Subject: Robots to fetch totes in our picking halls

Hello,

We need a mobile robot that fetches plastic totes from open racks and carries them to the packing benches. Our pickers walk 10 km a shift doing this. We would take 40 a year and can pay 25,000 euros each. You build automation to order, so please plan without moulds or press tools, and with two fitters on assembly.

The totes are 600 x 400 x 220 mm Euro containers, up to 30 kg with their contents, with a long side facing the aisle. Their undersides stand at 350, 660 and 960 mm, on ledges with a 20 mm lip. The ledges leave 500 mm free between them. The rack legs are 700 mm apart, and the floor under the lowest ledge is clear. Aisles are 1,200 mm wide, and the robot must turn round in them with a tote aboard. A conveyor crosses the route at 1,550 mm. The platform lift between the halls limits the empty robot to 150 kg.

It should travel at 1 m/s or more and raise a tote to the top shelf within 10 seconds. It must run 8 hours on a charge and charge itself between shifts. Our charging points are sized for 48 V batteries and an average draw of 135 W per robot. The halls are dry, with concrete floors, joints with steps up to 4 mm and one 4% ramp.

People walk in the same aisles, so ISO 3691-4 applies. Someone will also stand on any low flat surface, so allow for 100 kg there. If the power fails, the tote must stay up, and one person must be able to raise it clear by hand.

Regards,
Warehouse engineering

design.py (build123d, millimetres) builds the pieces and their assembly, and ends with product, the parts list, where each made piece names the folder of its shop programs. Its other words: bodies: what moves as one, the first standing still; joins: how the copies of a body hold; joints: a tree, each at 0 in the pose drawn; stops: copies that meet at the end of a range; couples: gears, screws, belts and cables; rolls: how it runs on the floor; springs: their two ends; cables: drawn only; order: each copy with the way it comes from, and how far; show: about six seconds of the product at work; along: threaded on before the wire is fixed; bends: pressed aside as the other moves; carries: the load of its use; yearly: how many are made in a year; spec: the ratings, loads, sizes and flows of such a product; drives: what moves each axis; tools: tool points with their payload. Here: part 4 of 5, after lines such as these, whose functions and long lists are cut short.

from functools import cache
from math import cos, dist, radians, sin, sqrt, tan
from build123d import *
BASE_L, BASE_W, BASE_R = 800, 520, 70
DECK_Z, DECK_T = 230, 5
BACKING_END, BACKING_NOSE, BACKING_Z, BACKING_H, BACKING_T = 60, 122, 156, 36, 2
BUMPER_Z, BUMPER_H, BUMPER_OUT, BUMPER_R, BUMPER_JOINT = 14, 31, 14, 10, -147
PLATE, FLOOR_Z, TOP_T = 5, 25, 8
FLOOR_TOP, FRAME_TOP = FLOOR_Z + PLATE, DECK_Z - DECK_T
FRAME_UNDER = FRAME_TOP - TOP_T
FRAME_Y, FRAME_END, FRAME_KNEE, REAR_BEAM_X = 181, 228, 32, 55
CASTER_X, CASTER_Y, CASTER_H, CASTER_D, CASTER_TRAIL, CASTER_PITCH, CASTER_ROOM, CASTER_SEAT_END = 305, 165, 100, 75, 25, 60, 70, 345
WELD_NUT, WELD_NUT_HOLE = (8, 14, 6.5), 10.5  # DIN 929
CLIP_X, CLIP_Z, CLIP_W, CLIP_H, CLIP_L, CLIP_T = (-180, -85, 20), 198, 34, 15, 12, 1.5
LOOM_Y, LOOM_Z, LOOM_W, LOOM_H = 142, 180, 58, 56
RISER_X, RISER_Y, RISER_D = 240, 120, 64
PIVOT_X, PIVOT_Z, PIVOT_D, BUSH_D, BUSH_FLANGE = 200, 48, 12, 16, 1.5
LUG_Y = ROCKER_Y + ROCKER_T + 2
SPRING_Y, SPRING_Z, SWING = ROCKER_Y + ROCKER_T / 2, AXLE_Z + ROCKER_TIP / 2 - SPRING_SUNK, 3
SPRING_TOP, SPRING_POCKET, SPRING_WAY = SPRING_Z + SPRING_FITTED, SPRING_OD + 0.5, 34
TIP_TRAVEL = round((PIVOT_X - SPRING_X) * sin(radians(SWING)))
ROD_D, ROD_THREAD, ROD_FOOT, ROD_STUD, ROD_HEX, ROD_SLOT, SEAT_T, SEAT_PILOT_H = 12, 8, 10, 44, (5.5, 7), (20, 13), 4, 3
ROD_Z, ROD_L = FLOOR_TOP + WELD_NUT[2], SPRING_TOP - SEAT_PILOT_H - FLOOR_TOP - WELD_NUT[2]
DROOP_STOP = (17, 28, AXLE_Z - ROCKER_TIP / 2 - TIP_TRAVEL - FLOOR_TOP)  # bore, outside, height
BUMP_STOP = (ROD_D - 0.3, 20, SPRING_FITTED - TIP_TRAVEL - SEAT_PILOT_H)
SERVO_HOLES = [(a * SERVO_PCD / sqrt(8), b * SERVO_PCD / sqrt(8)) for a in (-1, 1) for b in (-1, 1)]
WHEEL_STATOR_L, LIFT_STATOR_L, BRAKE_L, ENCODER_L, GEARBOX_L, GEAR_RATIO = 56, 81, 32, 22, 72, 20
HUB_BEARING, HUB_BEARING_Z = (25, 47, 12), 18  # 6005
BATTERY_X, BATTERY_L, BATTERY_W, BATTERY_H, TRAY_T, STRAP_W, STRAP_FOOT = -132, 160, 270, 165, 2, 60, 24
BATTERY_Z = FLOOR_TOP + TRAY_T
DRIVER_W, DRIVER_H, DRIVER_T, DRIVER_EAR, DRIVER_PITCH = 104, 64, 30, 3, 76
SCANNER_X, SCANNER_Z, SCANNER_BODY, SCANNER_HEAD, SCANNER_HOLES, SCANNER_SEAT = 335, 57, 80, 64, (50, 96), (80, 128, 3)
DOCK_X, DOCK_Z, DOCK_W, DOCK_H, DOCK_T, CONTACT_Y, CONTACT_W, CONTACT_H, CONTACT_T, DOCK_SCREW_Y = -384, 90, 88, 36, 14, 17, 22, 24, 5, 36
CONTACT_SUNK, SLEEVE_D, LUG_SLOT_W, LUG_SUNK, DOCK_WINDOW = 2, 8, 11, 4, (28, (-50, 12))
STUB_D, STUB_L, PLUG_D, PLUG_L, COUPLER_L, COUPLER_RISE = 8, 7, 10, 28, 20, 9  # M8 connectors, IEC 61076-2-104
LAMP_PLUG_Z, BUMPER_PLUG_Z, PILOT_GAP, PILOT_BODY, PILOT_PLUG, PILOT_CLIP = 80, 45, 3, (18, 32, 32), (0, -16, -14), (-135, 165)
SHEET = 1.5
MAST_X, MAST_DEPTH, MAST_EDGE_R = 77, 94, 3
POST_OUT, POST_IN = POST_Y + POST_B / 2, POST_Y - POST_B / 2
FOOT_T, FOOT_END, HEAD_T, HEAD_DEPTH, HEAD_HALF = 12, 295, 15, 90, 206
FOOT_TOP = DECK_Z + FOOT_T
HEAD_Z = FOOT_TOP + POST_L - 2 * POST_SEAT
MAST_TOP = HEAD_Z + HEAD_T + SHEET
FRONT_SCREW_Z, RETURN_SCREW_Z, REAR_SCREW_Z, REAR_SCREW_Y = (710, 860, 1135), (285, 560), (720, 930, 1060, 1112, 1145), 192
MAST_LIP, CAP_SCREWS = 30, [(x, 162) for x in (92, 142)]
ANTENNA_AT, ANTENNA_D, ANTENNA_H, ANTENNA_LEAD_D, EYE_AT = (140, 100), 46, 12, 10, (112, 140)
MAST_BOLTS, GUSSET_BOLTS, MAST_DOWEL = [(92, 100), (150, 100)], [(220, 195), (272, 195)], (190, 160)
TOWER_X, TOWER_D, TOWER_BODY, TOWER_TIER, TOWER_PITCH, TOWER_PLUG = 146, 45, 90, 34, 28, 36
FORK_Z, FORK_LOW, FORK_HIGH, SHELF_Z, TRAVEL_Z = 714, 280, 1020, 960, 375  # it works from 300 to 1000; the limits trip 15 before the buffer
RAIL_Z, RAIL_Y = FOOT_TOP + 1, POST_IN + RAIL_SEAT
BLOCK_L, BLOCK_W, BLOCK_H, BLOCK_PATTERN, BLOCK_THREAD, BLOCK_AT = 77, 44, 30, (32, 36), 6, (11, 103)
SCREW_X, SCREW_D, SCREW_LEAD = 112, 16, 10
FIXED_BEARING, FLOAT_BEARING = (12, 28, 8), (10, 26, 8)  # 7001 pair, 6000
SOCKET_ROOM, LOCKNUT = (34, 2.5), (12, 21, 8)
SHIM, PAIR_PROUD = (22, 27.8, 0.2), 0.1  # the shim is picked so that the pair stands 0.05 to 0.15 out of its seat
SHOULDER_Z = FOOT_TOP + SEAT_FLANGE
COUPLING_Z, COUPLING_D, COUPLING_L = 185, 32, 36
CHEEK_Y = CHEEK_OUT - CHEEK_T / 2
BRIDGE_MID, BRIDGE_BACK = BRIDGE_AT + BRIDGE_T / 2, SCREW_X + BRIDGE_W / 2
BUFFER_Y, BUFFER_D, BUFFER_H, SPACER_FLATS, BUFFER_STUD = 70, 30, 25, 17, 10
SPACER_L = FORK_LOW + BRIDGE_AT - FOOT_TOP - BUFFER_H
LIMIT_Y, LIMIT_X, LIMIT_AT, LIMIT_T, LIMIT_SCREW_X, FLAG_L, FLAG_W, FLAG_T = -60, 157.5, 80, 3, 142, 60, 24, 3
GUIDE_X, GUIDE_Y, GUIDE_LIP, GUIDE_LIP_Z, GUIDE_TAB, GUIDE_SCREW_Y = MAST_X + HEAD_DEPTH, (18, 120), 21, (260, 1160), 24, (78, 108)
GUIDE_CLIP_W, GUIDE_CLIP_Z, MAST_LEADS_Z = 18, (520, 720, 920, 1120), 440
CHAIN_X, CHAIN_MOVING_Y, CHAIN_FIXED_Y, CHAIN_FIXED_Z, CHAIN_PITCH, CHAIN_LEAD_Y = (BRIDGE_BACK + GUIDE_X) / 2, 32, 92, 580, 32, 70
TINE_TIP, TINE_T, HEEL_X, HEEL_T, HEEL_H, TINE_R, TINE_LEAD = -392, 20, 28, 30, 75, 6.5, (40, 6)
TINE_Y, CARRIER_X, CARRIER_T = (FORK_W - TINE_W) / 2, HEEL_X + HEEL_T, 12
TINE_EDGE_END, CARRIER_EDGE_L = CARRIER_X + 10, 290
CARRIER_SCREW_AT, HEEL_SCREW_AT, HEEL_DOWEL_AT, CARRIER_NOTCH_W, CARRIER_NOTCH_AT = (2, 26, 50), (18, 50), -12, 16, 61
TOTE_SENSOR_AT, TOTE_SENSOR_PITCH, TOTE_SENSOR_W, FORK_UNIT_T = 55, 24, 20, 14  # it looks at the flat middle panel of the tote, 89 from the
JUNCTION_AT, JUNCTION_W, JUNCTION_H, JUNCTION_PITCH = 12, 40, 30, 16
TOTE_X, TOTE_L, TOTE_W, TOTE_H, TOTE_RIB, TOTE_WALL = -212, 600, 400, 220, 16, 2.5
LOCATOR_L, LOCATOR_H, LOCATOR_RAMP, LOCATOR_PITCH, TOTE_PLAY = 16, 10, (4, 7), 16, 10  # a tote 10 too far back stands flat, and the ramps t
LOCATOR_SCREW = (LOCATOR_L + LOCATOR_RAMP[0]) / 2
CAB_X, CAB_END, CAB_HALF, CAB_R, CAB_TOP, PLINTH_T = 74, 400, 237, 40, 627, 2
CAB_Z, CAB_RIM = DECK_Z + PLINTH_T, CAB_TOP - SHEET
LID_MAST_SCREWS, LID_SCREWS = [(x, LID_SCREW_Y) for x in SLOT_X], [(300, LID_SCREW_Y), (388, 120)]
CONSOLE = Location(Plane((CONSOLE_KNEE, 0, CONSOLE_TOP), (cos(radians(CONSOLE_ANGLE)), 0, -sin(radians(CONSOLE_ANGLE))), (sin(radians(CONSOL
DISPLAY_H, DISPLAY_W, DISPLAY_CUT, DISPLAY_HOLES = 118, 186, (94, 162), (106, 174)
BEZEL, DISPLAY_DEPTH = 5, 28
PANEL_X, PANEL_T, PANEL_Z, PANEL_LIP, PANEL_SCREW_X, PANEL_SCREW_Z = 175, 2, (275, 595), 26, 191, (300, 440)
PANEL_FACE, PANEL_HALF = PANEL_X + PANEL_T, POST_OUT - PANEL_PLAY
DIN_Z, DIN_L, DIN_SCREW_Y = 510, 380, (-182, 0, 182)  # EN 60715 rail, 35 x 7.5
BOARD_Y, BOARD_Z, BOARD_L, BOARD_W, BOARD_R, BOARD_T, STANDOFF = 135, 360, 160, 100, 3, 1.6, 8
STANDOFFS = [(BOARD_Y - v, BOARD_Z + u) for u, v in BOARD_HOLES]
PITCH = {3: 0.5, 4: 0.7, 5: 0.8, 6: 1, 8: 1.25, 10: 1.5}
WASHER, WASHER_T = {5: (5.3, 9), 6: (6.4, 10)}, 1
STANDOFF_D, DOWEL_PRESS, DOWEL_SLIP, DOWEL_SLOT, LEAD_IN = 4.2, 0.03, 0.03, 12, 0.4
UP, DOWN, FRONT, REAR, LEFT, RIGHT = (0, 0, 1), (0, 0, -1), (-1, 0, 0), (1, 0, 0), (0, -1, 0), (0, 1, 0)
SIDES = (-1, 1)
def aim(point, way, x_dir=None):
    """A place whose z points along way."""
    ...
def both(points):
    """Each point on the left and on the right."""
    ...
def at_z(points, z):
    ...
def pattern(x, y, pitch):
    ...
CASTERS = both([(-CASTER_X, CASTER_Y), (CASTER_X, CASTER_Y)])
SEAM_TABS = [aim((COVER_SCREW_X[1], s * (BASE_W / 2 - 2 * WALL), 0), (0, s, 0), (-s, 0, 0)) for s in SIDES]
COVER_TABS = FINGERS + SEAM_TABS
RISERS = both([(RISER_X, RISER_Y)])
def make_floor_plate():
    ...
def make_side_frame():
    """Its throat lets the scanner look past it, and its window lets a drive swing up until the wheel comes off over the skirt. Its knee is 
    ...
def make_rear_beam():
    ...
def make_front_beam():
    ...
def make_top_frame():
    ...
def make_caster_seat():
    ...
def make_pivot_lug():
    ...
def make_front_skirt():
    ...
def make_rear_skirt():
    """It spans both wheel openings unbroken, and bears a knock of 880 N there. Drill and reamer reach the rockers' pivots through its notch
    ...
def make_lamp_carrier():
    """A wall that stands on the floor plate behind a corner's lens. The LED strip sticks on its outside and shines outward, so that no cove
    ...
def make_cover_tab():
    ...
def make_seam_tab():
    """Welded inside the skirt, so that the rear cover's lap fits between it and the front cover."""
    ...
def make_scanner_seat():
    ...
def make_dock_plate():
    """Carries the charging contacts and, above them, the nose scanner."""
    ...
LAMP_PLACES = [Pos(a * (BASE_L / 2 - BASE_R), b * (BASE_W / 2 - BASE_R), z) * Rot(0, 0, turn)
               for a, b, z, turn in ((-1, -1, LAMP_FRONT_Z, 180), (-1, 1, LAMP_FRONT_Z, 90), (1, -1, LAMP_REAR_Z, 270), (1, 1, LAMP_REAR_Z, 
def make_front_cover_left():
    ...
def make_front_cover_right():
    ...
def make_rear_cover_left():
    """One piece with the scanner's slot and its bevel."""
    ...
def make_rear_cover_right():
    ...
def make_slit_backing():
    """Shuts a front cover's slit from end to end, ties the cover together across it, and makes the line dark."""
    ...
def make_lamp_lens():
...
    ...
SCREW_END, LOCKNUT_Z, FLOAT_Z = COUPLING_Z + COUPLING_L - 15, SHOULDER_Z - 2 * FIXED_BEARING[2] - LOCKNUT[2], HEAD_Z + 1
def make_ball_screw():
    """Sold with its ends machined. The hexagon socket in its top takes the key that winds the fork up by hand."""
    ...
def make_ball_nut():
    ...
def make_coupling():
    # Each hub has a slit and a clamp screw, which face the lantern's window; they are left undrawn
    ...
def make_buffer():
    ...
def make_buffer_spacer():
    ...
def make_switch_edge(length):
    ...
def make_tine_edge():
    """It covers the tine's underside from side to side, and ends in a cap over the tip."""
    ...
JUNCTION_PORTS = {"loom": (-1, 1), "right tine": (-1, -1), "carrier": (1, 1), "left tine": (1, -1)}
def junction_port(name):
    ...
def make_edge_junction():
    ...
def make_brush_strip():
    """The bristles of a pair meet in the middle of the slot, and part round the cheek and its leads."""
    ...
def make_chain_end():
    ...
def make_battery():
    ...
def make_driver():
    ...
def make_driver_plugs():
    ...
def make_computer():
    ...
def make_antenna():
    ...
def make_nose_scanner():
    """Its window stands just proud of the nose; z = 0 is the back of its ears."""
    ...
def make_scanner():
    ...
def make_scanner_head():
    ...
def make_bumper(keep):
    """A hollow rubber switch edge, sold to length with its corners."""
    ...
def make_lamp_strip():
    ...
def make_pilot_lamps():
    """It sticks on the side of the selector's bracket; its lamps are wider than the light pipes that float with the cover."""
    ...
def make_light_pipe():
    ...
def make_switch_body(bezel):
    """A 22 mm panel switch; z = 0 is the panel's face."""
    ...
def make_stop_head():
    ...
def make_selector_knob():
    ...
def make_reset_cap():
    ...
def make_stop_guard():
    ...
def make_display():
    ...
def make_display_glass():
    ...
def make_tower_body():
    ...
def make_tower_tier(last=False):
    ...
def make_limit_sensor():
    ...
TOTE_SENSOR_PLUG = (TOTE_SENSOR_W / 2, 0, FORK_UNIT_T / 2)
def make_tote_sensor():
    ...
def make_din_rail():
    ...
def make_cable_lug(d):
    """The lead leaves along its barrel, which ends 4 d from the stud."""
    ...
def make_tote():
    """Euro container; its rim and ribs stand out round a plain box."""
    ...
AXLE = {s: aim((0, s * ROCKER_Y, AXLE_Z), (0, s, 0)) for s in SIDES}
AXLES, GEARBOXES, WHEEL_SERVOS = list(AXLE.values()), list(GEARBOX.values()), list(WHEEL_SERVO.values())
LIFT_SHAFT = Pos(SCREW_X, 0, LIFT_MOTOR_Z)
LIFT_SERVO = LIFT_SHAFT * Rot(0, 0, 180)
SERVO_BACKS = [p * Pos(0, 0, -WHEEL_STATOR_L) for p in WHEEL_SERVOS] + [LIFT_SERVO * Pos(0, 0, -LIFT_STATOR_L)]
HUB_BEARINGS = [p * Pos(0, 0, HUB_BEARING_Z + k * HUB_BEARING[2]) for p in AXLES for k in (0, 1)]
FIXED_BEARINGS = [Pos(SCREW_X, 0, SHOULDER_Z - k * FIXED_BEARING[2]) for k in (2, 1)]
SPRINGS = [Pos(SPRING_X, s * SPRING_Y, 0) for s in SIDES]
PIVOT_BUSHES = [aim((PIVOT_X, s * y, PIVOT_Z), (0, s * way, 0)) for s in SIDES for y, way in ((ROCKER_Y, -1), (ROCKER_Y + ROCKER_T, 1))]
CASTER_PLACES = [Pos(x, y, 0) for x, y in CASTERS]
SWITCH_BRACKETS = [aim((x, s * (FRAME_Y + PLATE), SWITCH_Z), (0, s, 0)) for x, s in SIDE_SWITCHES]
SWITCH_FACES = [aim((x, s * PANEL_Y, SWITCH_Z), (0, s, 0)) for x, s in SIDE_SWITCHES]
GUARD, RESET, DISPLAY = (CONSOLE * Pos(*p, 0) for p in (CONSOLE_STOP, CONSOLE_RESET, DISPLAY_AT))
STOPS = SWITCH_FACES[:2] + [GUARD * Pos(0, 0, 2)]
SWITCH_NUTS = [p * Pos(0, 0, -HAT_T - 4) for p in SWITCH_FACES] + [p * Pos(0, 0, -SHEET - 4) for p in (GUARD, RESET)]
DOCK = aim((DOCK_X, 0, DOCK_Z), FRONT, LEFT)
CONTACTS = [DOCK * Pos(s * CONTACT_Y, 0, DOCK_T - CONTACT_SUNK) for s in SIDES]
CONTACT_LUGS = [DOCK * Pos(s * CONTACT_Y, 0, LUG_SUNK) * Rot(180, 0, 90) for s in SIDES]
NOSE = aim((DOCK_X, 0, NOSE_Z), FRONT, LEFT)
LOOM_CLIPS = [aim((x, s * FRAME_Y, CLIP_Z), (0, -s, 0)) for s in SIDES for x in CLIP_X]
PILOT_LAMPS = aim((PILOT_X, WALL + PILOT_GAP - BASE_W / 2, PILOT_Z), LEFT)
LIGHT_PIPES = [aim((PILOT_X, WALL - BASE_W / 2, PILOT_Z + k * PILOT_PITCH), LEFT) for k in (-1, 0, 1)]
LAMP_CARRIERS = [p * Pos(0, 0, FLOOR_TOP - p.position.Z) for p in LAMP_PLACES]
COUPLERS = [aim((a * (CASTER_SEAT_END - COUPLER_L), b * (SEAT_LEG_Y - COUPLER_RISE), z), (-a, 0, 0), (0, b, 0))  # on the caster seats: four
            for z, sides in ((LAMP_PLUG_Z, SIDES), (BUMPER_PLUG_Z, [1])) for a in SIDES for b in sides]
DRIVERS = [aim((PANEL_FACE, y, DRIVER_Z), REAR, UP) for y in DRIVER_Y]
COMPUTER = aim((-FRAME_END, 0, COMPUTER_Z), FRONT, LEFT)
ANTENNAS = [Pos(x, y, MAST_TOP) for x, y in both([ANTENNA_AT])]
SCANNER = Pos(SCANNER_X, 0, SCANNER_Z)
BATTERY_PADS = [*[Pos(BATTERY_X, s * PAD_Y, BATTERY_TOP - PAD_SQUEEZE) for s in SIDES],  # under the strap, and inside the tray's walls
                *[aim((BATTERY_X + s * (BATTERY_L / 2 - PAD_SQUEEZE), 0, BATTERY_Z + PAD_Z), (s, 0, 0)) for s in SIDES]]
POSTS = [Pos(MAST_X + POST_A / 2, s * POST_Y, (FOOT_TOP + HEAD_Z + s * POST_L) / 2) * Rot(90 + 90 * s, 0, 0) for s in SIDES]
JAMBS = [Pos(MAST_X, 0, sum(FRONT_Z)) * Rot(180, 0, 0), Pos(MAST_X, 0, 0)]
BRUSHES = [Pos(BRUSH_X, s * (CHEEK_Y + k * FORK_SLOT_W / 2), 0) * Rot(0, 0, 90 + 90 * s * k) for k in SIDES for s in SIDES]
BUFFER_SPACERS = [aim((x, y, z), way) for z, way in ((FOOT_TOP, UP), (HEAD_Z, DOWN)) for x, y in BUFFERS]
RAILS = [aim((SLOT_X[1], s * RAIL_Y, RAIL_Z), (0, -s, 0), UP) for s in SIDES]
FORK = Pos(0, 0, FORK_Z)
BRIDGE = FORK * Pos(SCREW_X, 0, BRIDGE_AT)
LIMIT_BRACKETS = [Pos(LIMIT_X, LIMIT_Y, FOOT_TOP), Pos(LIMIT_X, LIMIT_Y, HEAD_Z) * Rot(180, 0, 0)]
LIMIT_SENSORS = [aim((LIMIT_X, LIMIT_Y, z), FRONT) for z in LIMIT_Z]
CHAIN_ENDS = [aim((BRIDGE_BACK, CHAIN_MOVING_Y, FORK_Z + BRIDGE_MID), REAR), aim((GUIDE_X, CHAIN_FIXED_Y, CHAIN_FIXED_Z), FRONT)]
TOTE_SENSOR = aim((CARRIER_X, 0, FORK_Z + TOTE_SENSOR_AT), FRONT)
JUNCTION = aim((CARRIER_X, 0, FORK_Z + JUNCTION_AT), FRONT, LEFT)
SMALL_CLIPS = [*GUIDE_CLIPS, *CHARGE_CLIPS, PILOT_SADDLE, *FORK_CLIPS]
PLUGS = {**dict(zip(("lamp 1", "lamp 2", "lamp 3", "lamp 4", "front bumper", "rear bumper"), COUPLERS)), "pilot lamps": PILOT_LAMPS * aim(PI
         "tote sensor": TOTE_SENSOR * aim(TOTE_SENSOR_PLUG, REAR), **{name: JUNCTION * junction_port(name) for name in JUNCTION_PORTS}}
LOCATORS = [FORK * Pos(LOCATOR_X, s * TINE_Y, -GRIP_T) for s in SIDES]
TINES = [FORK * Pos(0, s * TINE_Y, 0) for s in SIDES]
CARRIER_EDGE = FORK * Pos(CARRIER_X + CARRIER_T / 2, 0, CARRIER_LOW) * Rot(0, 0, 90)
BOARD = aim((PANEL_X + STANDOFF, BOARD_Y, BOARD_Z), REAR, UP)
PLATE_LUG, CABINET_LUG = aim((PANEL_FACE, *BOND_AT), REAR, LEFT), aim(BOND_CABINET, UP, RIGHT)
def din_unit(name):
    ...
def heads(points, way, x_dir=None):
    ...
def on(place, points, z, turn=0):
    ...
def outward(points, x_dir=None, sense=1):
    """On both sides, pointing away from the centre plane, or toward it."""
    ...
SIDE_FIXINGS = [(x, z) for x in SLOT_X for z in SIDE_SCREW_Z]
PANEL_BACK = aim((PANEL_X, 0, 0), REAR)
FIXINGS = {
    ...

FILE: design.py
    "mast sides": ("Button screw M5x12", outward([(x, POST_OUT + SHEET, z) for x, z in SIDE_FIXINGS])),
    "mast side feet": ("Button screw M4x8", heads(at_z(both(LID_MAST_SCREWS), CAB_TOP + SHEET), UP)),
    "mast cap": ("Button screw M4x8", heads(at_z(both(CAP_SCREWS), MAST_TOP), UP)),
    "eye blanks": ("Button screw M8x12", heads(at_z(both([EYE_AT]), MAST_TOP), UP)),
    "tower": ("Cap screw M4x25", heads(at_z(both([(TOWER_X, TOWER_PITCH / 2)]), HEAD_Z), DOWN)),
    "mast back": ("Button screw M4x8", heads(both([(MAST_X + MAST_DEPTH + SHEET, REAR_SCREW_Y, z) for z in REAR_SCREW_Z]), REAR)),
    "carrier": ("Cap screw M6x16", heads(both([(CARRIER_X + 7, CHEEK_Y, FORK_Z + z) for z in CARRIER_SCREW_AT]), FRONT)),
    "heels": ("Countersunk screw M8x40", heads(both([(HEEL_X, TINE_Y, FORK_Z + z) for z in HEEL_SCREW_AT]), FRONT)),
    "locators": ("Countersunk screw M4x16", [q for p in LOCATORS for q in on(p, both([(LOCATOR_SCREW, LOCATOR_PITCH / 2)]), LOCATOR_H)]),
    "tote sensor": ("Cap screw M3x20", on(TOTE_SENSOR, both([(0, TOTE_SENSOR_PITCH / 2)]), FORK_UNIT_T)),
    "junction": ("Cap screw M3x20", on(JUNCTION, [(s * JUNCTION_PITCH / 2, 0) for s in SIDES], FORK_UNIT_T)),
}


def placed(part, places):
    return [place * part for place in places]


def fixings(name, part=None):
    return placed(part or make_screw(name), [p for piece, places in FIXINGS.values() if piece == name for p in places])


def fixing(*sets):
    """The copies' names in these sets."""
    names, count = {}, {}
    for key, (piece, places) in FIXINGS.items():
        first = count.get(piece, 0)
        names[key], count[piece] = [f"{piece}-{first + k + 1}" for k in range(len(places))], first + len(places)
    return [name for key in sets for name in names[key]]


if __name__ == "__main__":
    assembly = Compound(children=[
        Pos(0, 0, FLOOR_Z) * make_floor_plate(),  # Floor plate-1
        *placed(make_side_frame(), [Pos(0, -FRAME_Y, 0), Pos(0, FRAME_Y + PLATE, 0)]),  # Side frame
        Pos(-FRAME_END, 0, 0) * make_front_beam(),  # Front beam-1
        Pos(REAR_BEAM_X, 0, 0) * make_rear_beam(),  # Rear beam-1
        Pos(0, 0, FRAME_UNDER) * make_top_frame(),  # Top frame-1
        *placed(make_caster_seat(), [Pos(x, y, FLOOR_TOP) * Rot(0, 0, 180 * (x < 0)) for x, y in CASTERS]),  # Caster seat
        *placed(make_pivot_lug(), [Pos(PIVOT_X, -LUG_Y, PIVOT_Z), Pos(PIVOT_X, LUG_Y + PLATE, PIVOT_Z)]),  # Pivot lug
        Location() * make_front_skirt(),  # Front skirt-1
        Location() * make_rear_skirt(),  # Rear skirt-1
        *placed(make_lamp_carrier(), LAMP_CARRIERS),  # Lamp carrier
        *placed(make_cover_tab(), COVER_TABS),  # Cover tab
        *placed(make_seam_tab(), SEAM_TABS),  # Seam tab
        Pos(SCANNER_X, 0, FLOOR_TOP) * make_scanner_seat(),  # Scanner seat-1
        Pos(DOCK_X, 0, DOCK_Z) * make_dock_plate(),  # Dock plate-1
        *placed(make_edge_guard(), [Pos(x, s * LOOM_Y, LOOM_Z) * Rot(0, 0, turn) for x, turn in ((-FRAME_END, 0), (REAR_BEAM_X + PLATE, 180)) for s in SIDES]),  # Edge guard
        *placed(make_grommet(15, 20, PLATE), SWITCH_BRACKETS),  # Frame grommet
        *placed(make_loom_clip(CLIP_W), LOOM_CLIPS),  # Loom clip
        *placed(make_caster_plate(), CASTER_PLACES),  # Caster plate
        *placed(make_caster_fork(), CASTER_PLACES),  # Caster fork
        *placed(make_caster_wheel(), [aim((x + CASTER_TRAIL, y, CASTER_D / 2), RIGHT) for x, y in CASTERS]),  # Caster wheel
        AXLE[-1] * make_rocker_left(),  # Rocker left-1
        AXLE[1] * make_rocker_right(),  # Rocker right-1
        *placed(make_pivot_bush(), PIVOT_BUSHES),  # Pivot bush
        *placed(make_pivot_pin(), outward([(PIVOT_X, FRAME_Y, PIVOT_Z)], None, -1)),  # Pivot pin
        *placed(make_circlip(9, 18.5, 1.1, 7.6), outward([(PIVOT_X, FRAME_Y + PIN_GRIP + 1.125, PIVOT_Z)], DOWN, -1)),  # Pin clip
        *placed(make_hub_housing(), AXLES),  # Hub housing
        *placed(make_outer_ring(HUB_BEARING), HUB_BEARINGS),  # Hub bearing outer
        *placed(make_inner_ring(HUB_BEARING), HUB_BEARINGS),  # Hub bearing inner
        *placed(make_circlip(42, 49.5, 1.75, 8), [p * Pos(0, 0, HUB_BEARING_Z + 2 * HUB_BEARING[2]) for p in AXLES]),  # Housing circlip
        *placed(make_wheel_hub(), GEARBOXES),  # Wheel hub
        *placed(make_circlip(23.9, 30, 1.2, 3), [p * Pos(0, 0, HUB_BEARING_Z - 1.2) for p in AXLES]),  # Hub circlip
        *placed(make_wheel_centre(), AXLES),  # Wheel centre
        *placed(make_wheel_tyre(), AXLES),  # Wheel tyre
        *placed(make_gearbox_case(), GEARBOXES),  # Gearbox case
        *placed(make_gearbox_input(), GEARBOXES),  # Gearbox input
        *placed(make_gearbox_output(), GEARBOXES),  # Gearbox output
        *placed(make_servo_stator(WHEEL_STATOR_L), WHEEL_SERVOS),  # Wheel servo stator
        *placed(make_servo_rotor(WHEEL_STATOR_L), WHEEL_SERVOS),  # Wheel servo rotor
        *placed(make_servo_brake(), SERVO_BACKS[:2]),  # Wheel servo brake
        *placed(make_servo_encoder(), [p * Pos(0, 0, -BRAKE_L) for p in SERVO_BACKS[:2]]),  # Wheel servo encoder
        *placed(make_spring_rod(), [p * Pos(0, 0, ROD_Z) for p in SPRINGS]),  # Spring rod
        *placed(make_ring(*DROOP_STOP), [p * Pos(0, 0, FLOOR_TOP) for p in SPRINGS]),  # Droop stop
        *placed(make_ring(*BUMP_STOP), [p * Pos(0, 0, SPRING_Z + TIP_TRAVEL) for p in SPRINGS]),  # Bump stop
        *placed(make_wheel_spring(), [p * Pos(0, 0, SPRING_Z) for p in SPRINGS]),  # Wheel spring
        *placed(make_spring_seat(), [p * Pos(0, 0, SPRING_TOP) for p in SPRINGS]),  # Spring seat
        Pos(BATTERY_X, 0, FLOOR_TOP) * make_battery_tray(),  # Battery tray-1
        Pos(BATTERY_X, 0, BATTERY_Z) * make_battery(),  # Battery-1
        *placed(make_battery_pad(), BATTERY_PADS),  # Battery pad
        Pos(BATTERY_X, 0, BATTERY_Z) * make_battery_strap(),  # Battery strap-1
        *placed(make_driver(), DRIVERS),  # Servo driver
        *placed(make_driver_plugs(), [p * Pos(0, 0, DRIVER_T) for p in DRIVERS]),  # Driver plugs
        COMPUTER * make_computer(),  # Computer-1
        *placed(make_antenna(), ANTENNAS),  # Antenna
        SCANNER * make_scanner(),  # Scanner-1
        SCANNER * make_scanner_head(),  # Scanner head-1
        NOSE * make_nose_scanner(),  # Nose scanner-1
        DOCK * make_dock_block(),  # Dock block-1
        *placed(make_dock_contact(), CONTACTS),  # Dock contact
        *placed(make_ring(5.3, SLEEVE_D, DOCK_T - CONTACT_SUNK - LUG_SUNK), on(DOCK, [(s * CONTACT_Y, 0) for s in SIDES], LUG_SUNK)),  # Contact sleeve
        *placed(make_cable_lug(5), CONTACT_LUGS),  # Contact lug
        *placed(make_switch_bracket(), SWITCH_BRACKETS),  # Switch bracket
        *placed(make_switch_body(8), STOPS),  # Stop switch
        *placed(make_stop_head(), STOPS),  # Stop head
        SWITCH_FACES[2] * make_switch_body(8),  # Power selector-1
        SWITCH_FACES[2] * make_selector_knob(),  # Selector knob-1
        RESET * make_switch_body(4),  # Reset switch-1
        RESET * make_reset_cap(),  # Reset cap-1
        *placed(make_nut(22, 25, 4), SWITCH_NUTS),  # Switch nut
        Location() * make_front_cover_left(),  # Front cover left-1
        Location() * make_front_cover_right(),  # Front cover right-1
        Location() * make_rear_cover_left(),  # Rear cover left-1
        Location() * make_rear_cover_right(),  # Rear cover right-1
        *placed(make_slit_backing(), [Pos(0, 0, BACKING_Z) * Rot(turn, 0, 0) for turn in (0, 180)]),  # Slit backing
        *placed(make_lamp_lens(), LAMP_PLACES),  # Lamp lens
        *placed(make_lamp_strip(), LAMP_PLACES),  # Lamp strip
        PILOT_LAMPS * make_pilot_lamps(),  # Pilot lamps-1
        *placed(make_light_pipe(), LIGHT_PIPES),  # Light pipe
        *placed(make_lead_coupler(), COUPLERS),  # Lead coupler
        *placed(make_lead_plug(), PLUGS.values()),  # Lead plug
        Pos(0, 0, BUMPER_Z) * make_bumper(Keep.BOTTOM),  # Front bumper-1
        Pos(0, 0, BUMPER_Z) * make_bumper(Keep.TOP),  # Rear bumper-1
        *placed(make_joint_strip(), [Pos(BUMPER_JOINT, s * (BASE_W / 2 + 2), BUMPER_Z + BUMPER_H) for s in SIDES]),  # Joint strip
        Pos(0, 0, FRAME_TOP) * make_front_deck(),  # Front deck-1
        Pos(0, 0, FRAME_TOP) * make_rear_deck(),  # Rear deck-1
        *placed(make_dowel(8, 24), [Pos(x, y, FRAME_UNDER) for x, y in both([MAST_DOWEL])]),  # Mast dowel
        Pos(0, 0, DECK_Z) * make_mast_foot(),  # Mast foot-1
        *placed(make_grommet(RISER_D - 4, RISER_D, FOOT_TOP - FRAME_UNDER), [Pos(x, y, FOOT_TOP) for x, y in RISERS]),  # Riser grommet
        *placed(make_mast_post(), POSTS),  # Mast post
        Pos(0, 0, HEAD_Z) * make_crosspiece(),  # Crosspiece-1
        Location() * make_gusset_left(),  # Gusset left-1
        Location() * make_gusset_right(),  # Gusset right-1
        *placed(make_guide_rail(), RAILS),  # Guide rail
        *placed(make_guide_block(), [p * Pos(FORK_Z + z - RAIL_Z, 0, 0) for p in RAILS for z in BLOCK_AT]),  # Guide block
        Pos(SCREW_X, 0, FOOT_TOP) * make_bearing_seat(),  # Bearing seat-1
        Pos(SCREW_X, 0, FOOT_TOP + SEAT_FLOOR) * make_ring(*SHIM),  # Bearing shim-1
        *placed(make_outer_ring(FIXED_BEARING), FIXED_BEARINGS),  # Thrust bearing outer
        *placed(make_inner_ring(FIXED_BEARING), FIXED_BEARINGS),  # Thrust bearing inner
        Pos(SCREW_X, 0, SHOULDER_Z) * make_bearing_cap(),  # Bearing cap-1
        Pos(SCREW_X, 0, 0) * make_ball_screw(),  # Ball screw-1
        BRIDGE * make_ball_nut(),  # Ball nut-1
        Pos(SCREW_X, 0, LOCKNUT_Z) * make_screw_locknut(),  # Screw locknut-1
        Pos(SCREW_X, 0, FLOAT_Z) * make_outer_ring(FLOAT_BEARING),  # Top bearing outer-1
        Pos(SCREW_X, 0, FLOAT_Z) * make_inner_ring(FLOAT_BEARING),  # Top bearing inner-1
        Pos(SCREW_X, 0, FLOAT_Z + FLOAT_BEARING[2]) * make_circlip(9.6, 13.5, 1, 2),  # Top circlip-1
        Pos(SCREW_X, 0, COUPLING_Z) * make_coupling(),  # Coupling-1
        LIFT_SHAFT * make_motor_lantern(),  # Motor lantern-1
        LIFT_SERVO * make_servo_stator(LIFT_STATOR_L),  # Lift servo stator-1
        LIFT_SHAFT * make_servo_rotor(LIFT_STATOR_L),  # Lift servo rotor-1
        SERVO_BACKS[2] * make_servo_brake(),  # Lift servo brake-1
        SERVO_BACKS[2] * Pos(0, 0, -BRAKE_L) * make_servo_encoder(),  # Lift servo encoder-1
        *placed(make_buffer_spacer(), BUFFER_SPACERS),  # Buffer spacer
        *placed(make_buffer(), [p * Pos(0, 0, SPACER_L) for p in BUFFER_SPACERS]),  # Lift buffer
        *placed(make_limit_bracket(), LIMIT_BRACKETS),  # Limit bracket
        *placed(make_limit_sensor(), LIMIT_SENSORS),  # Limit sensor
        Location() * make_chain_guide(),  # Chain guide-1
        *placed(make_loom_clip(GUIDE_CLIP_W), SMALL_CLIPS),  # Guide clip
        *placed(make_carriage_cheek(), [FORK * Pos(0, s * CHEEK_Y, 0) for s in SIDES]),  # Carriage cheek
        BRIDGE * make_nut_bridge(),  # Nut bridge-1
        FORK * Pos(BRIDGE_BACK, LIMIT_Y, BRIDGE_MID) * make_limit_flag(),  # Limit flag-1
        *placed(make_chain_end(), CHAIN_ENDS),  # Chain end
        FORK * Pos(CARRIER_X, 0, 0) * make_fork_carrier(),  # Fork carrier-1
        *placed(make_dowel(6, 20), heads(both([(CARRIER_X + 10, TINE_Y, FORK_Z + HEEL_DOWEL_AT)]), FRONT)),  # Heel dowel
        *placed(make_fork_tine(), TINES),  # Fork tine
        *placed(make_tote_locator(), LOCATORS),  # Tote locator
        *placed(make_tine_pad(), TINES),  # Tine pad
        *placed(make_tine_edge(), TINES),  # Tine edge
        CARRIER_EDGE * make_switch_edge(CARRIER_EDGE_L),  # Carrier edge-1
        TOTE_SENSOR * make_tote_sensor(),  # Tote sensor-1
        JUNCTION * make_edge_junction(),  # Edge junction-1
        FORK * Pos(TOTE_X, 0, 0) * make_tote(),  # Tote-1
        Pos(PANEL_X, 0, 0) * make_electrical_plate(),  # Electrical plate-1
        *placed(make_ring(3, STANDOFF_D, STANDOFF), on(PANEL_BACK, STANDOFFS, 0)),  # Board standoff
        *placed(make_grommet(15, 20, PANEL_T), [*on(PANEL_BACK, PANEL_LEADS, PANEL_T), aim((GUIDE_X + SHEET, CHAIN_LEAD_Y, MAST_LEADS_Z), REAR)]),  # Plate grommet
        BOARD * make_io_board(),  # IO board-1
        aim((PANEL_FACE, 0, DIN_Z), REAR) * make_din_rail(),  # DIN rail-1
        din_unit("Main breaker"),  # Main breaker-1
        din_unit("Contactor"),  # Contactor-1
        din_unit("Precharge unit"),  # Precharge unit-1
        din_unit("Service socket"),  # Service socket-1
        din_unit("Converter"),  # Converter-1
        din_unit("Safety relay"),  # Safety relay-1
        din_unit("Network switch"),  # Network switch-1
        PLATE_LUG * make_cable_lug(4),  # Plate lug-1
        CABINET_LUG * make_cable_lug(6),  # Cabinet lug-1
        Pos(0, 0, DECK_Z) * make_plinth(),  # Plinth-1
        Location() * make_cabinet_shell(),  # Cabinet shell-1
        Pos(0, 0, CAB_RIM - SHEET) * make_shell_rim(),  # Shell rim-1
        Pos(0, 0, CAB_Z) * make_shell_foot(),  # Shell foot-1
        Pos(CAB_END, 0, 0) * make_service_hatch(),  # Service hatch-1
        Pos(0, 0, CAB_RIM) * make_cabinet_lid(),  # Cabinet lid-1
        CONSOLE * make_console(),  # Console-1
        DISPLAY * make_display(),  # Display-1
        DISPLAY * make_display_glass(),  # Display glass-1
        GUARD * make_stop_guard(),  # Stop guard-1
        Pos(MAST_X, 0, 0) * make_mast_front(),  # Mast front-1

        *placed(make_mast_jamb(), JAMBS),  # Mast jamb
        *placed(make_brush_strip(), BRUSHES),  # Brush strip
        Location() * make_mast_side_left(),  # Mast side left-1
        Location() * make_mast_side_right(),  # Mast side right-1
        Pos(MAST_X + MAST_DEPTH, 0, 0) * make_mast_back(),  # Mast back-1
        Pos(0, 0, HEAD_Z + HEAD_T) * make_mast_cap(),  # Mast cap-1
        Pos(SCREW_X, 0, MAST_TOP) * make_winding_cap(),  # Winding cap-1
        Pos(TOWER_X, 0, MAST_TOP) * make_tower_body(),  # Tower body-1
        Pos(TOWER_X, 0, MAST_TOP + TOWER_BODY) * make_tower_tier(),  # Tower green-1
        Pos(TOWER_X, 0, MAST_TOP + TOWER_BODY + TOWER_TIER) * make_tower_tier(),  # Tower amber-1
        Pos(TOWER_X, 0, MAST_TOP + TOWER_BODY + 2 * TOWER_TIER) * make_tower_tier(last=True),  # Tower red-1
        *fixings("Cap screw M3x20"),  # Cap screw M3x20
        *fixings("Cap screw M4x8"),  # Cap screw M4x8
        *fixings("Cap screw M4x12"),  # Cap screw M4x12
        *fixings("Cap screw M4x25"),  # Cap screw M4x25
        *fixings("Cap screw M5x10"),  # Cap screw M5x10
        *fixings("Cap screw M5x16"),  # Cap screw M5x16
        *fixings("Cap screw M5x18"),  # Cap screw M5x18
        *fixings("Cap screw M5x20"),  # Cap screw M5x20
        *fixings("Cap screw M5x30"),  # Cap screw M5x30
        *fixings("Cap screw M6x16"),  # Cap screw M6x16
        *fixings("Cap screw M8x25"),  # Cap screw M8x25
        *fixings("Cap screw M8x30"),  # Cap screw M8x30
        *fixings("Button screw M3x5"),  # Button screw M3x5
        *fixings("Button screw M3x6"),  # Button screw M3x6
        *fixings("Button screw M3x8"),  # Button screw M3x8
        *fixings("Button screw M4x6"),  # Button screw M4x6
        *fixings("Button screw M4x8"),  # Button screw M4x8
        *fixings("Button screw M4x10"),  # Button screw M4x10
        *fixings("Button screw M5x8"),  # Button screw M5x8
        *fixings("Button screw M5x12"),  # Button screw M5x12
        *fixings("Button screw M5x16"),  # Button screw M5x16
        *fixings("Button screw M6x12"),  # Button screw M6x12
        *fixings("Button screw M6x16"),  # Button screw M6x16
        *fixings("Button screw M8x12"),  # Button screw M8x12
        *fixings("Button screw M8x16"),  # Button screw M8x16
        *fixings("Button screw M8x25"),  # Button screw M8x25
        *fixings("Flange screw M4x8"),  # Flange screw M4x8
        *fixings("Flange screw M4x10"),  # Flange screw M4x10
        *fixings("Countersunk screw M4x10"),  # Countersunk screw M4x10
        *fixings("Countersunk screw M4x16"),  # Countersunk screw M4x16
        *fixings("Countersunk screw M5x12"),  # Countersunk screw M5x12
        *fixings("Countersunk screw M5x25"),  # Countersunk screw M5x25
        *fixings("Countersunk screw M8x40"),  # Countersunk screw M8x40
        *fixings("Lock washer M5", make_ring(*WASHER[5], WASHER_T)),  # Lock washer M5
        *fixings("Lock washer M6", make_ring(*WASHER[6], WASHER_T)),  # Lock washer M6
        *fixings("Lock nut M5", make_lock_nut(5, 8, 4.7, 6.2)),  # Lock nut M5
        *fixings("Lock nut M8", make_lock_nut(8, 13, 6.8, 9.2)),  # Lock nut M8
        *fixings("Weld nut M8", make_nut(*WELD_NUT)),  # Weld nut M8
        *fixings("Slot nut M5", make_slot_nut(5)),  # Slot nut M5
        *fixings("Slot nut M8", make_slot_nut(8)),  # Slot nut M8
        *fixings("Clinch nut M4", make_clinch_nut(4)),  # Clinch nut M4
        *fixings("Clinch nut M5", make_clinch_nut(5)),  # Clinch nut M5
    ])


# ================================================================ The product

WHITE, BLACK, ALU, ZINC = "#ece9e2 paint", "black paint", "aluminium", "zinc steel"
S235, DC01, AL6061, AL5052 = "mild steel S235", "steel DC01", "aluminium 6061-T6", "aluminium 5052-H32"
STANDARDS = {"Cap": "ISO4762", "Button": "ISO7380", "Countersunk": "ISO10642"}


def made(material, finish, *names, **more):
    return {name: {"folder": name.lower().replace(" ", "_"), "material": material, "finish": finish, **more} for name in names}


def bought(what, finish, grams, material="steel", **more):
    return {"bought": what, "finish": finish, "material": material, "grams": grams, **more}


def thread(d, points, z0, z1, male=False, pitch=None):
    return [{"male": male, "d": d, "pitch": pitch or PITCH[d], "from": [x, y, z0], "to": [x, y, z1]} for x, y in points]


def copies(name, *numbers):
    return [f"{name}-{k}" for k in numbers]


def stub_threads(*places):
    return [{"male": True, "d": STUB_D, "pitch": 1, "from": [round(v, 3) for v in p.position], "to": [round(v, 3) for v in (p * Pos(0, 0, STUB_L)).position]} for p in places]


ORIGIN = [(0, 0)]
SWITCH_THREAD = thread(22, ORIGIN, 0, -16, True, 1)
CASTER = "swivel caster 75 mm, polyurethane on cast iron, 200 kg, plate 80 x 80"
WHEEL = "drive wheel 150 x 45, polyurethane on aluminium, 250 kg"
GEARBOX_NAME = "planetary gearbox 60 mm, two stages, 20:1, 40 N m, sealed"
WHEEL_SERVO_NAME = "servo motor 48 V 200 W, 0.64 N m, 3000 rpm, with 24 V spring brake 0.32 N m and sin/cos safety encoder"
LIFT_SERVO_NAME = "servo motor 48 V 400 W, 1.27 N m, with 24 V spring brake 1.5 N m and multi-turn absolute safety encoder"
BATTERY = "LiFePO4 battery pack 48 V 25 Ah with protection board (BMS), thermistor, 40 A fuse, 50 A plug and two sunk handles"
BALL_SCREW = "ball screw 16 x 10, 980 long, with wiped flange nut and machined ends"
DRIVER = "servo driver 48 V, 15 A, 45 A peak, 24 V logic, CANopen, ramped stop and limit inputs, safe torque off, encoder output, with its plugs"
SCANNER_NAME = "safety laser scanner 24 V 6 W, 270 degrees, stop field 3 m, Ethernet"
STOP = "emergency stop button 22 mm, 40 mm mushroom, two break contacts 24 V 2 A"
SELECTOR = "selector switch 22 mm, 48 V 2 A"
RESET_NAME = "push button 22 mm, 24 V 2 A"
DISPLAY_NAME = "touch display 7 inch, 24 V 5 W, Ethernet"
TOWER = "LED signal tower 45 mm, three tiers, 24 V 3 W"
THRUST = "angular contact ball bearing 7001, 12 x 28 x 8, sealed, preloaded in pairs"

PIECES = {
    **made(S235, BLACK, "Floor plate", "Side frame", "Front beam", "Rear beam", "Top frame", "Caster seat", "Pivot lug", "Cover tab", "Seam tab", "Scanner seat", "Dock plate", "Lamp carrier"),
    **made("structural steel S355", BLACK, "Front skirt", "Rear skirt"),
    **made(AL5052, WHITE, "Front cover left", "Front cover right"),
    **made(AL5052, BLACK, "Slit backing"),
    **made("PA12", WHITE, "Rear cover left", "Rear cover right"),
    **made("PETG", "#ffc078 plastic", "Lamp lens"),
    **made(AL5052, "#2f4542 paint", "Front deck", "Rear deck"),
    **made(AL5052, ALU, "Joint strip"),
    **made(DC01, ZINC, "Battery tray", "Battery strap"),
    **made("foam", "black rubber", "Battery pad"),
    **made("rubber NBR", "black rubber", "Tine pad"),
    **made("acetal (POM)", "black plastic", "Dock block", "Tote locator"),
    **made("copper", "nickel", "Dock contact"),
    **made(AL6061, ALU, "Rocker left", "Rocker right", "Hub housing", "Spring seat", "Mast foot", "Crosspiece", "Motor lantern", "Carriage cheek", "Nut bridge", "Fork carrier"),
    **made("aluminium 6063-T6", ALU, "Mast post"),
    **made("aluminium 7075-T6", "#14181c paint", "Fork tine"),
    **made("steel C45", "blackened steel", "Wheel hub", "Pivot pin", "Bearing seat"),
    **made("free-cutting steel 11SMnPb30", ZINC, "Spring rod"),
    **made("spring steel", "blackened steel", "Wheel spring"),
    **made(S235, ZINC, "Switch bracket", "Gusset left", "Gusset right", "Bearing cap", "Limit bracket", "Limit flag"),
    **made(DC01, WHITE, "Plinth", "Cabinet shell", "Shell rim", "Shell foot", "Service hatch", "Cabinet lid", "Console", "Mast front", "Mast jamb", "Mast side left", "Mast side right", "Mast back", "Mast cap"),
    **made("galvanised steel DX51D", ZINC, "Electrical plate", "Chain guide"),
    **made("FR4", "green plastic", "IO board"),
    "Caster plate": bought(CASTER, ZINC, 330), "Caster fork": bought(CASTER, ZINC, 190), "Caster wheel": bought(CASTER, "#b5482a plastic", 370, "polyurethane"),
    "Wheel centre": bought(WHEEL, ALU, 405, "aluminium"), "Wheel tyre": bought(WHEEL, "#b5482a plastic", 280, "polyurethane"),
    "Gearbox case": bought(GEARBOX_NAME, ALU, 650, threads=thread(5, SERVO_HOLES, 0, -14) + thread(5, SERVO_HOLES, -GEARBOX_L, 12 - GEARBOX_L)),
    "Gearbox input": bought(GEARBOX_NAME, "steel", 170), "Gearbox output": bought(GEARBOX_NAME, "steel", 300),
    "Wheel servo stator": bought(WHEEL_SERVO_NAME, BLACK, 650), "Wheel servo rotor": bought(WHEEL_SERVO_NAME, "steel", 250),
    "Wheel servo brake": bought(WHEEL_SERVO_NAME, "dark grey paint", 400), "Wheel servo encoder": bought(WHEEL_SERVO_NAME, "black plastic", 80, "plastic"),
    "Lift servo stator": bought(LIFT_SERVO_NAME, BLACK, 950), "Lift servo rotor": bought(LIFT_SERVO_NAME, "steel", 380),
    "Lift servo brake": bought(LIFT_SERVO_NAME, "dark grey paint", 400), "Lift servo encoder": bought(LIFT_SERVO_NAME, "black plastic", 80, "plastic"),
    "Hub bearing outer": {"bought": "BEARING 6005"}, "Hub bearing inner": {"bought": "BEARING 6005"},
    "Top bearing outer": {"bought": "BEARING 6000"}, "Top bearing inner": {"bought": "BEARING 6000"},
    "Thrust bearing outer": bought(THRUST, "steel", 15), "Thrust bearing inner": bought(THRUST, "steel", 7),
    "Bearing shim": bought("shim ring for a 28 mm bore, 22 inside, from a set 0.1 to 0.8 thick", "steel", 0.4),
    "Housing circlip": bought("circlip DIN 472 47 x 1.75", "blackened steel", 7, "spring steel", flexible=True),
    "Hub circlip": bought("circlip DIN 471 25 x 1.2", "blackened steel", 2, "spring steel", flexible=True),
    "Top circlip": bought("circlip DIN 471 10 x 1", "blackened steel", 0.4, "spring steel", flexible=True),
    "Pin clip": {"bought": "DIN6799 9"},
    "Pivot bush": bought("flanged plain bush 12 x 16 x 12, oil-filled sintered bronze", "bronze", 11, "sintered bronze"),
    "Droop stop": bought("hollow rubber spring 28 x 19, bore 17", "black rubber", 9, "rubber"),
    "Bump stop": bought("hollow rubber spring 20 x 41, for a 12 mm rod", "black rubber", 10, "rubber"),
    "Battery": bought(BATTERY, "#27508c paint", 12000),
    "Servo driver": bought(DRIVER, "dark grey paint", 330, "aluminium"), "Driver plugs": bought(DRIVER, "green plastic", 30, "plastic"),
    "Computer": bought("fanless navigation computer 24 V 25 W with inertial sensor, CAN, RS-485 and Ethernet", "dark grey paint", 1100, "aluminium"),
    "Antenna": bought("Wi-Fi puck antenna 46 x 12 for metal roofs, self-adhesive", "#ece9e2 plastic", 25, "ABS"),
    "Scanner": bought(SCANNER_NAME, "#e8c21a paint", 520, "aluminium"), "Scanner head": bought(SCANNER_NAME, "black plastic", 130, "PC"),
    "Nose scanner": bought("solid-state safety laser scanner 24 V 4 W, 150 degrees, stop field 1.1 m, warning field 4 m, Ethernet", "black plastic", 300, "PC"),
    "Stop switch": bought(STOP, "black plastic", 35, "plastic", threads=SWITCH_THREAD), "Stop head": bought(STOP, "#c0202a plastic", 15, "plastic"),
    "Power selector": bought(SELECTOR, "chrome", 40, threads=SWITCH_THREAD), "Selector knob": bought(SELECTOR, "black plastic", 5, "plastic"),
    "Reset switch": bought(RESET_NAME, "black plastic", 30, "plastic", threads=SWITCH_THREAD), "Reset cap": bought(RESET_NAME, "#1c2c58 plastic", 2, "plastic"),
    "Switch nut": bought("panel nut M22 x 1", "nickel", 5, "brass", threads=thread(22, ORIGIN, 0, 4, pitch=1)),
    "Stop guard": bought("guard collar for 22 mm stop buttons, 76 mm", "#ffd90a plastic", 45, "PA6"),
    "Lamp strip": bought("amber LED strip 24 V 2 W, self-adhesive", "#ffb030 plastic", 5, "silicone"),
    "Pilot lamps": bought("three-lamp LED indicator 24 V 0.3 W, self-adhesive, with M8 connector", "#55584a plastic", 15, "plastic", threads=stub_threads(aim(PILOT_PLUG, LEFT))),
    "Light pipe": bought("flanged light pipe 4 mm", "#55584a plastic", 0.1, "PC"),
    "Lead coupler": bought("keyed M8 cable connector, four pins, in a self-adhesive holder", "black plastic", 8, "PA6", threads=stub_threads(Location())),
    "Lead plug": bought("keyed M8 cable connector, four sockets, with coupling nut", "black plastic", 6, "PA6", threads=thread(STUB_D, ORIGIN, 0, STUB_L + 1, pitch=1)),
    "Front bumper": bought("rubber safety edge 31 x 17, 24 V, self-adhesive, 1 m with two corners", "black rubber", 380, "rubber"),
    "Rear bumper": bought("rubber safety edge 31 x 17, 24 V, self-adhesive, 1.6 m with two corners", "black rubber", 600, "rubber"),
    "Tine edge": bought("rubber safety edge 30 x 6, 24 V, self-adhesive, 470 long, with a moulded switching end cap", "black rubber", 70, "rubber"),
    "Carrier edge": bought("miniature rubber safety edge 12 x 6, 24 V, self-adhesive, 290 long", "black rubber", 20, "rubber"),
    "Edge junction": bought("M8 junction box for three safety edges in series, 24 V", "black plastic", 30, "PA6", threads=stub_threads(*map(junction_port, JUNCTION_PORTS))),
    "Winding cap": bought("blind rubber grommet for a 12 mm hole", "#ece9e2 plastic", 1, "rubber"),
    "Contact lug": bought("ring cable lug M5", "tin", 1, "copper"), "Plate lug": bought("ring cable lug M4", "tin", 1, "copper"), "Cabinet lug": bought("ring cable lug M6", "tin", 1, "copper"),
    "Contact sleeve": bought("brass spacer 5.3 x 8 x 8", "nickel", 2, "brass"),  # carries the current and the clamp load past the plastic
    "Mast dowel": {"bought": "ISO2338 8x24"}, "Heel dowel": {"bought": "ISO2338 6x20"},
    "Riser grommet": bought("rubber grommet for a 64 mm hole", "black rubber", 14, "rubber"),
    "Frame grommet": bought("rubber grommet for a 20 mm hole in 5 mm plate", "black rubber", 3, "rubber"),
    "Edge guard": bought("rubber edge guard for 5 mm plate, 215 long", "black rubber", 3, "rubber"),
    "Plate grommet": bought("rubber grommet for a 20 mm hole", "black rubber", 2, "rubber"),
    "Loom clip": bought("latching cable saddle 34 x 15, self-adhesive", "light grey plastic", 2, "PA6"),
    "Guide clip": bought("latching cable saddle 18 x 15, self-adhesive", "light grey plastic", 1, "PA6"),
    "Guide rail": bought("profile guide rail size 20, 928 long, hardened and ground", "steel", 2050),
    "Guide block": bought("linear guide block size 20 with wipers", "steel", 300, threads=thread(5, pattern(0, 0, BLOCK_PATTERN[::-1]), BLOCK_H, BLOCK_H - BLOCK_THREAD)),
    "Ball screw": bought(BALL_SCREW, "steel", 1400, threads=thread(12, ORIGIN, LOCKNUT_Z - 2, LOCKNUT_Z + LOCKNUT[2] + 2, True, 1)), "Ball nut": bought(BALL_SCREW, "steel", 230),
    "Screw locknut": bought("self-locking slotted bearing nut GUK M12 x 1, with nylon ring", "blackened steel", 13, threads=thread(12, ORIGIN, 0, LOCKNUT[2], pitch=1)),
    "Coupling": bought("clamp-hub servo coupling 32 mm, keyed bores 14 and 10, 6 N m", ALU, 60, "aluminium"),
    "Lift buffer": bought("urethane buffer 30 x 25 with M8 stud", "#d9a02b plastic", 30, "polyurethane", threads=thread(8, ORIGIN, 0, -BUFFER_STUD, True)),
    "Buffer spacer": bought("hexagon spacer M8 x 55, male and female, 17 across flats", ZINC, 105, threads=thread(8, ORIGIN, 0, -BUFFER_STUD, True) + thread(8, ORIGIN, SPACER_L, SPACER_L - BUFFER_STUD - 4)),
    "Limit sensor": bought("inductive proximity sensor 24 V, 5 mm range", "#e07a1a plastic", 25, "plastic", threads=thread(3, both([(0, 8)]), 0, 7)),
    "Tote sensor": bought("laser distance sensor 24 V, 50 to 1000 mm, output 0 to 10 V, with M8 connector", "black plastic", 20, "plastic", threads=stub_threads(aim(TOTE_SENSOR_PLUG, REAR))),
    "Chain end": bought("end bracket of a 10 mm drag chain", "black plastic", 12, "PA6"),
    "Brush strip": bought("brush strip with 12 mm nylon bristles, self-adhesive", "black plastic", 40, "PA6", flexible=True),
    "Tote": bought("Euro container 600 x 400 x 220", "#343a46 plastic", 2000, "PP", prop=True),
    "Board standoff": {"bought": "STANDOFF M3x8"},
    "DIN rail": bought("DIN rail 35 x 7.5, 380 long", ZINC, 130),
    "Main breaker": bought("two-pole DC circuit breaker and isolator switch 48 V 25 A, curve C, with rail clip", "light grey plastic", 240, "plastic"),
    "Contactor": bought("two-pole DC safety contactor 48 V 40 A, 24 V coil, mirror contact, with rail clip", "dark grey plastic", 420, "plastic"),
    "Precharge unit": bought("two-pole precharge relay 24 V with 22 ohm 25 W resistor in its plus pole, for a 48 V bus, with rail clip", "dark grey plastic", 110, "plastic"),
    "Service socket": bought("keyed inlet for an outside supply, 48 V 20 A and 24 V 5 A, fused, with blocking diodes and rail clip", "light grey plastic", 120, "plastic"),
    "Converter": bought("DC converter 48 V to 24 V, 240 W, fused, with rail clip", ALU, 750, "aluminium"),
    "Safety relay": bought("two-channel safety controller 24 V 8 W, with speed and direction monitor for three axes, delayed outputs, three brake outputs, Ethernet and rail clip", "#e8c21a plastic", 650, "plastic"),
    "Network switch": bought("five-port Ethernet switch and Wi-Fi client 24 V 5 W, with rail clip", "#27508c paint", 260, "aluminium"),
    "Display": bought(DISPLAY_NAME, "#d5d8d8 plastic", 480, "plastic", threads=thread(3, pattern(0, 0, DISPLAY_HOLES), 0, BEZEL - 0.6)), "Display glass": bought(DISPLAY_NAME, "#aab6bd plastic", 35, "glass"),
    "Tower body": bought(TOWER, "#dcdcd4 plastic", 110, "PC", threads=thread(4, both([(0, TOWER_PITCH / 2)]), 0, 11)),
    "Tower green": bought(TOWER, "#2ee6b0 plastic", 30, "PC"), "Tower amber": bought(TOWER, "#d09a10 plastic", 30, "PC"), "Tower red": bought(TOWER, "#b82438 plastic", 30, "PC"),
    **{name: {"bought": f"{STANDARDS[name.split()[0]]} {name.split()[-1]}", "finish": ZINC} for name, _ in FIXINGS.values() if name.split()[0] in STANDARDS},
    **{f"Flange screw M4x{length}": bought(f"flanged button screw ISO 7380-2 M4x{length}", ZINC, 1.3, threads=thread(4, ORIGIN, 0, -length, True)) for length in (8, 10)},
    **{f"Lock washer M{d}": bought(f"serrated safety washer {bore} x {outside} x {WASHER_T}", ZINC, 0.4, "spring steel") for d, (bore, outside) in WASHER.items()},
    "Weld nut M8": bought("hexagon weld nut DIN 929 M8", BLACK, 6, threads=thread(8, ORIGIN, 0, WELD_NUT[2])),
    "Lock nut M5": {"bought": "ISO7040 M5"}, "Lock nut M8": {"bought": "ISO7040 M8"},
    **{f"Slot nut M{d}": bought(f"slot nut M{d} for slot 8, with spring ball", ZINC, 12, threads=thread(d, ORIGIN, -1.3, -11.3)) for d in (5, 8)},
    "Clinch nut M4": {"bought": "CLINCH M4"}, "Clinch nut M5": {"bought": "CLINCH M5"},
}
PIECES["Spring rod"]["threads"] = thread(ROD_THREAD, ORIGIN, -ROD_FOOT, ROD_RELIEF[1], True) + thread(ROD_THREAD, ORIGIN, ROD_L + 2, ROD_L + ROD_STUD - 1, True)


def step(names, way, travel):
    return {"put": [names] if isinstance(names, str) else names, "from": list(way), "travel": travel}


def group(name, *steps):
    return {"group": name, "steps": [s for item in steps for s in (item if isinstance(item, list) else [item])]}


def first(*names):
    return {"put": list(names)}


def fasten(*sets, travel=None, approach=None):
    """Each fastener comes in along its own axis, after an approach from the side if it is shut in."""
    steps = []
    for key in sets:
        piece, places = FIXINGS[key]
        ways = {}
        for name, place in zip(fixing(key), places):
            ways.setdefault(tuple(round(v, 4) + 0 for v in place.z_axis.direction), []).append(name)
        steps += [step(names, way, travel or (int(piece.rpartition("x")[2]) + 2 if " screw " in piece else 12)) for way, names in ways.items()]
    return [{"put": s["put"], "path": [[v * s["travel"] for v in s["from"]], approach]} for s in steps] if approach else steps


def plug_copies(*names):
    return copies("Lead plug", *[list(PLUGS).index(name) + 1 for name in names])


def off(place, travel):
    return [round(v * travel) for v in place.z_axis.direction]


def plug_in(*names):
    """The plugs in the base come down through the top frame."""
    return [{"put": plug_copies(name), "path": [off(PLUGS[name], STUB_L + 2), *([[0, 0, 100], off(PLUGS[name], -10), [0, 0, 100]] if PLUGS[name] in COUPLERS else [])]} for name in names]


def lower_couplers(*numbers):
    return [{"put": [f"Lead coupler-{k}"], "path": [off(COUPLERS[k - 1] * Rot(0, -90, 0), 3), off(COUPLERS[k - 1], 10), [0, 0, 200]]} for k in numbers]


def clip_copies(places):
    return copies("Guide clip", *[SMALL_CLIPS.index(place) + 1 for place in places])


def stick_on(places, *way_in):
    return [{"put": clip_copies([place]), "path": [off(place, 20), *way_in]} for place in places]


FORK_PLUGS = ("tote sensor", *JUNCTION_PORTS)
BODIES, JOINS, JOINTS, STOP_FACES, COUPLES, DRIVES, SPRING_ENDS, DRIVE_UNITS, COVER_STEPS, LAMP_STEPS, SEAT_STEPS = {"base": []}, [], [], [], [], [], [], [], [], [], []


def join(how, one, *others):
    JOINS.extend([one, other, how] for other in others)


def hinge(name, on_body, moves, at, axis, **more):
    JOINTS.append({"name": name, "type": "hinge", "on": on_body, "moves": moves, "at": list(at), "axis": list(axis), **more})
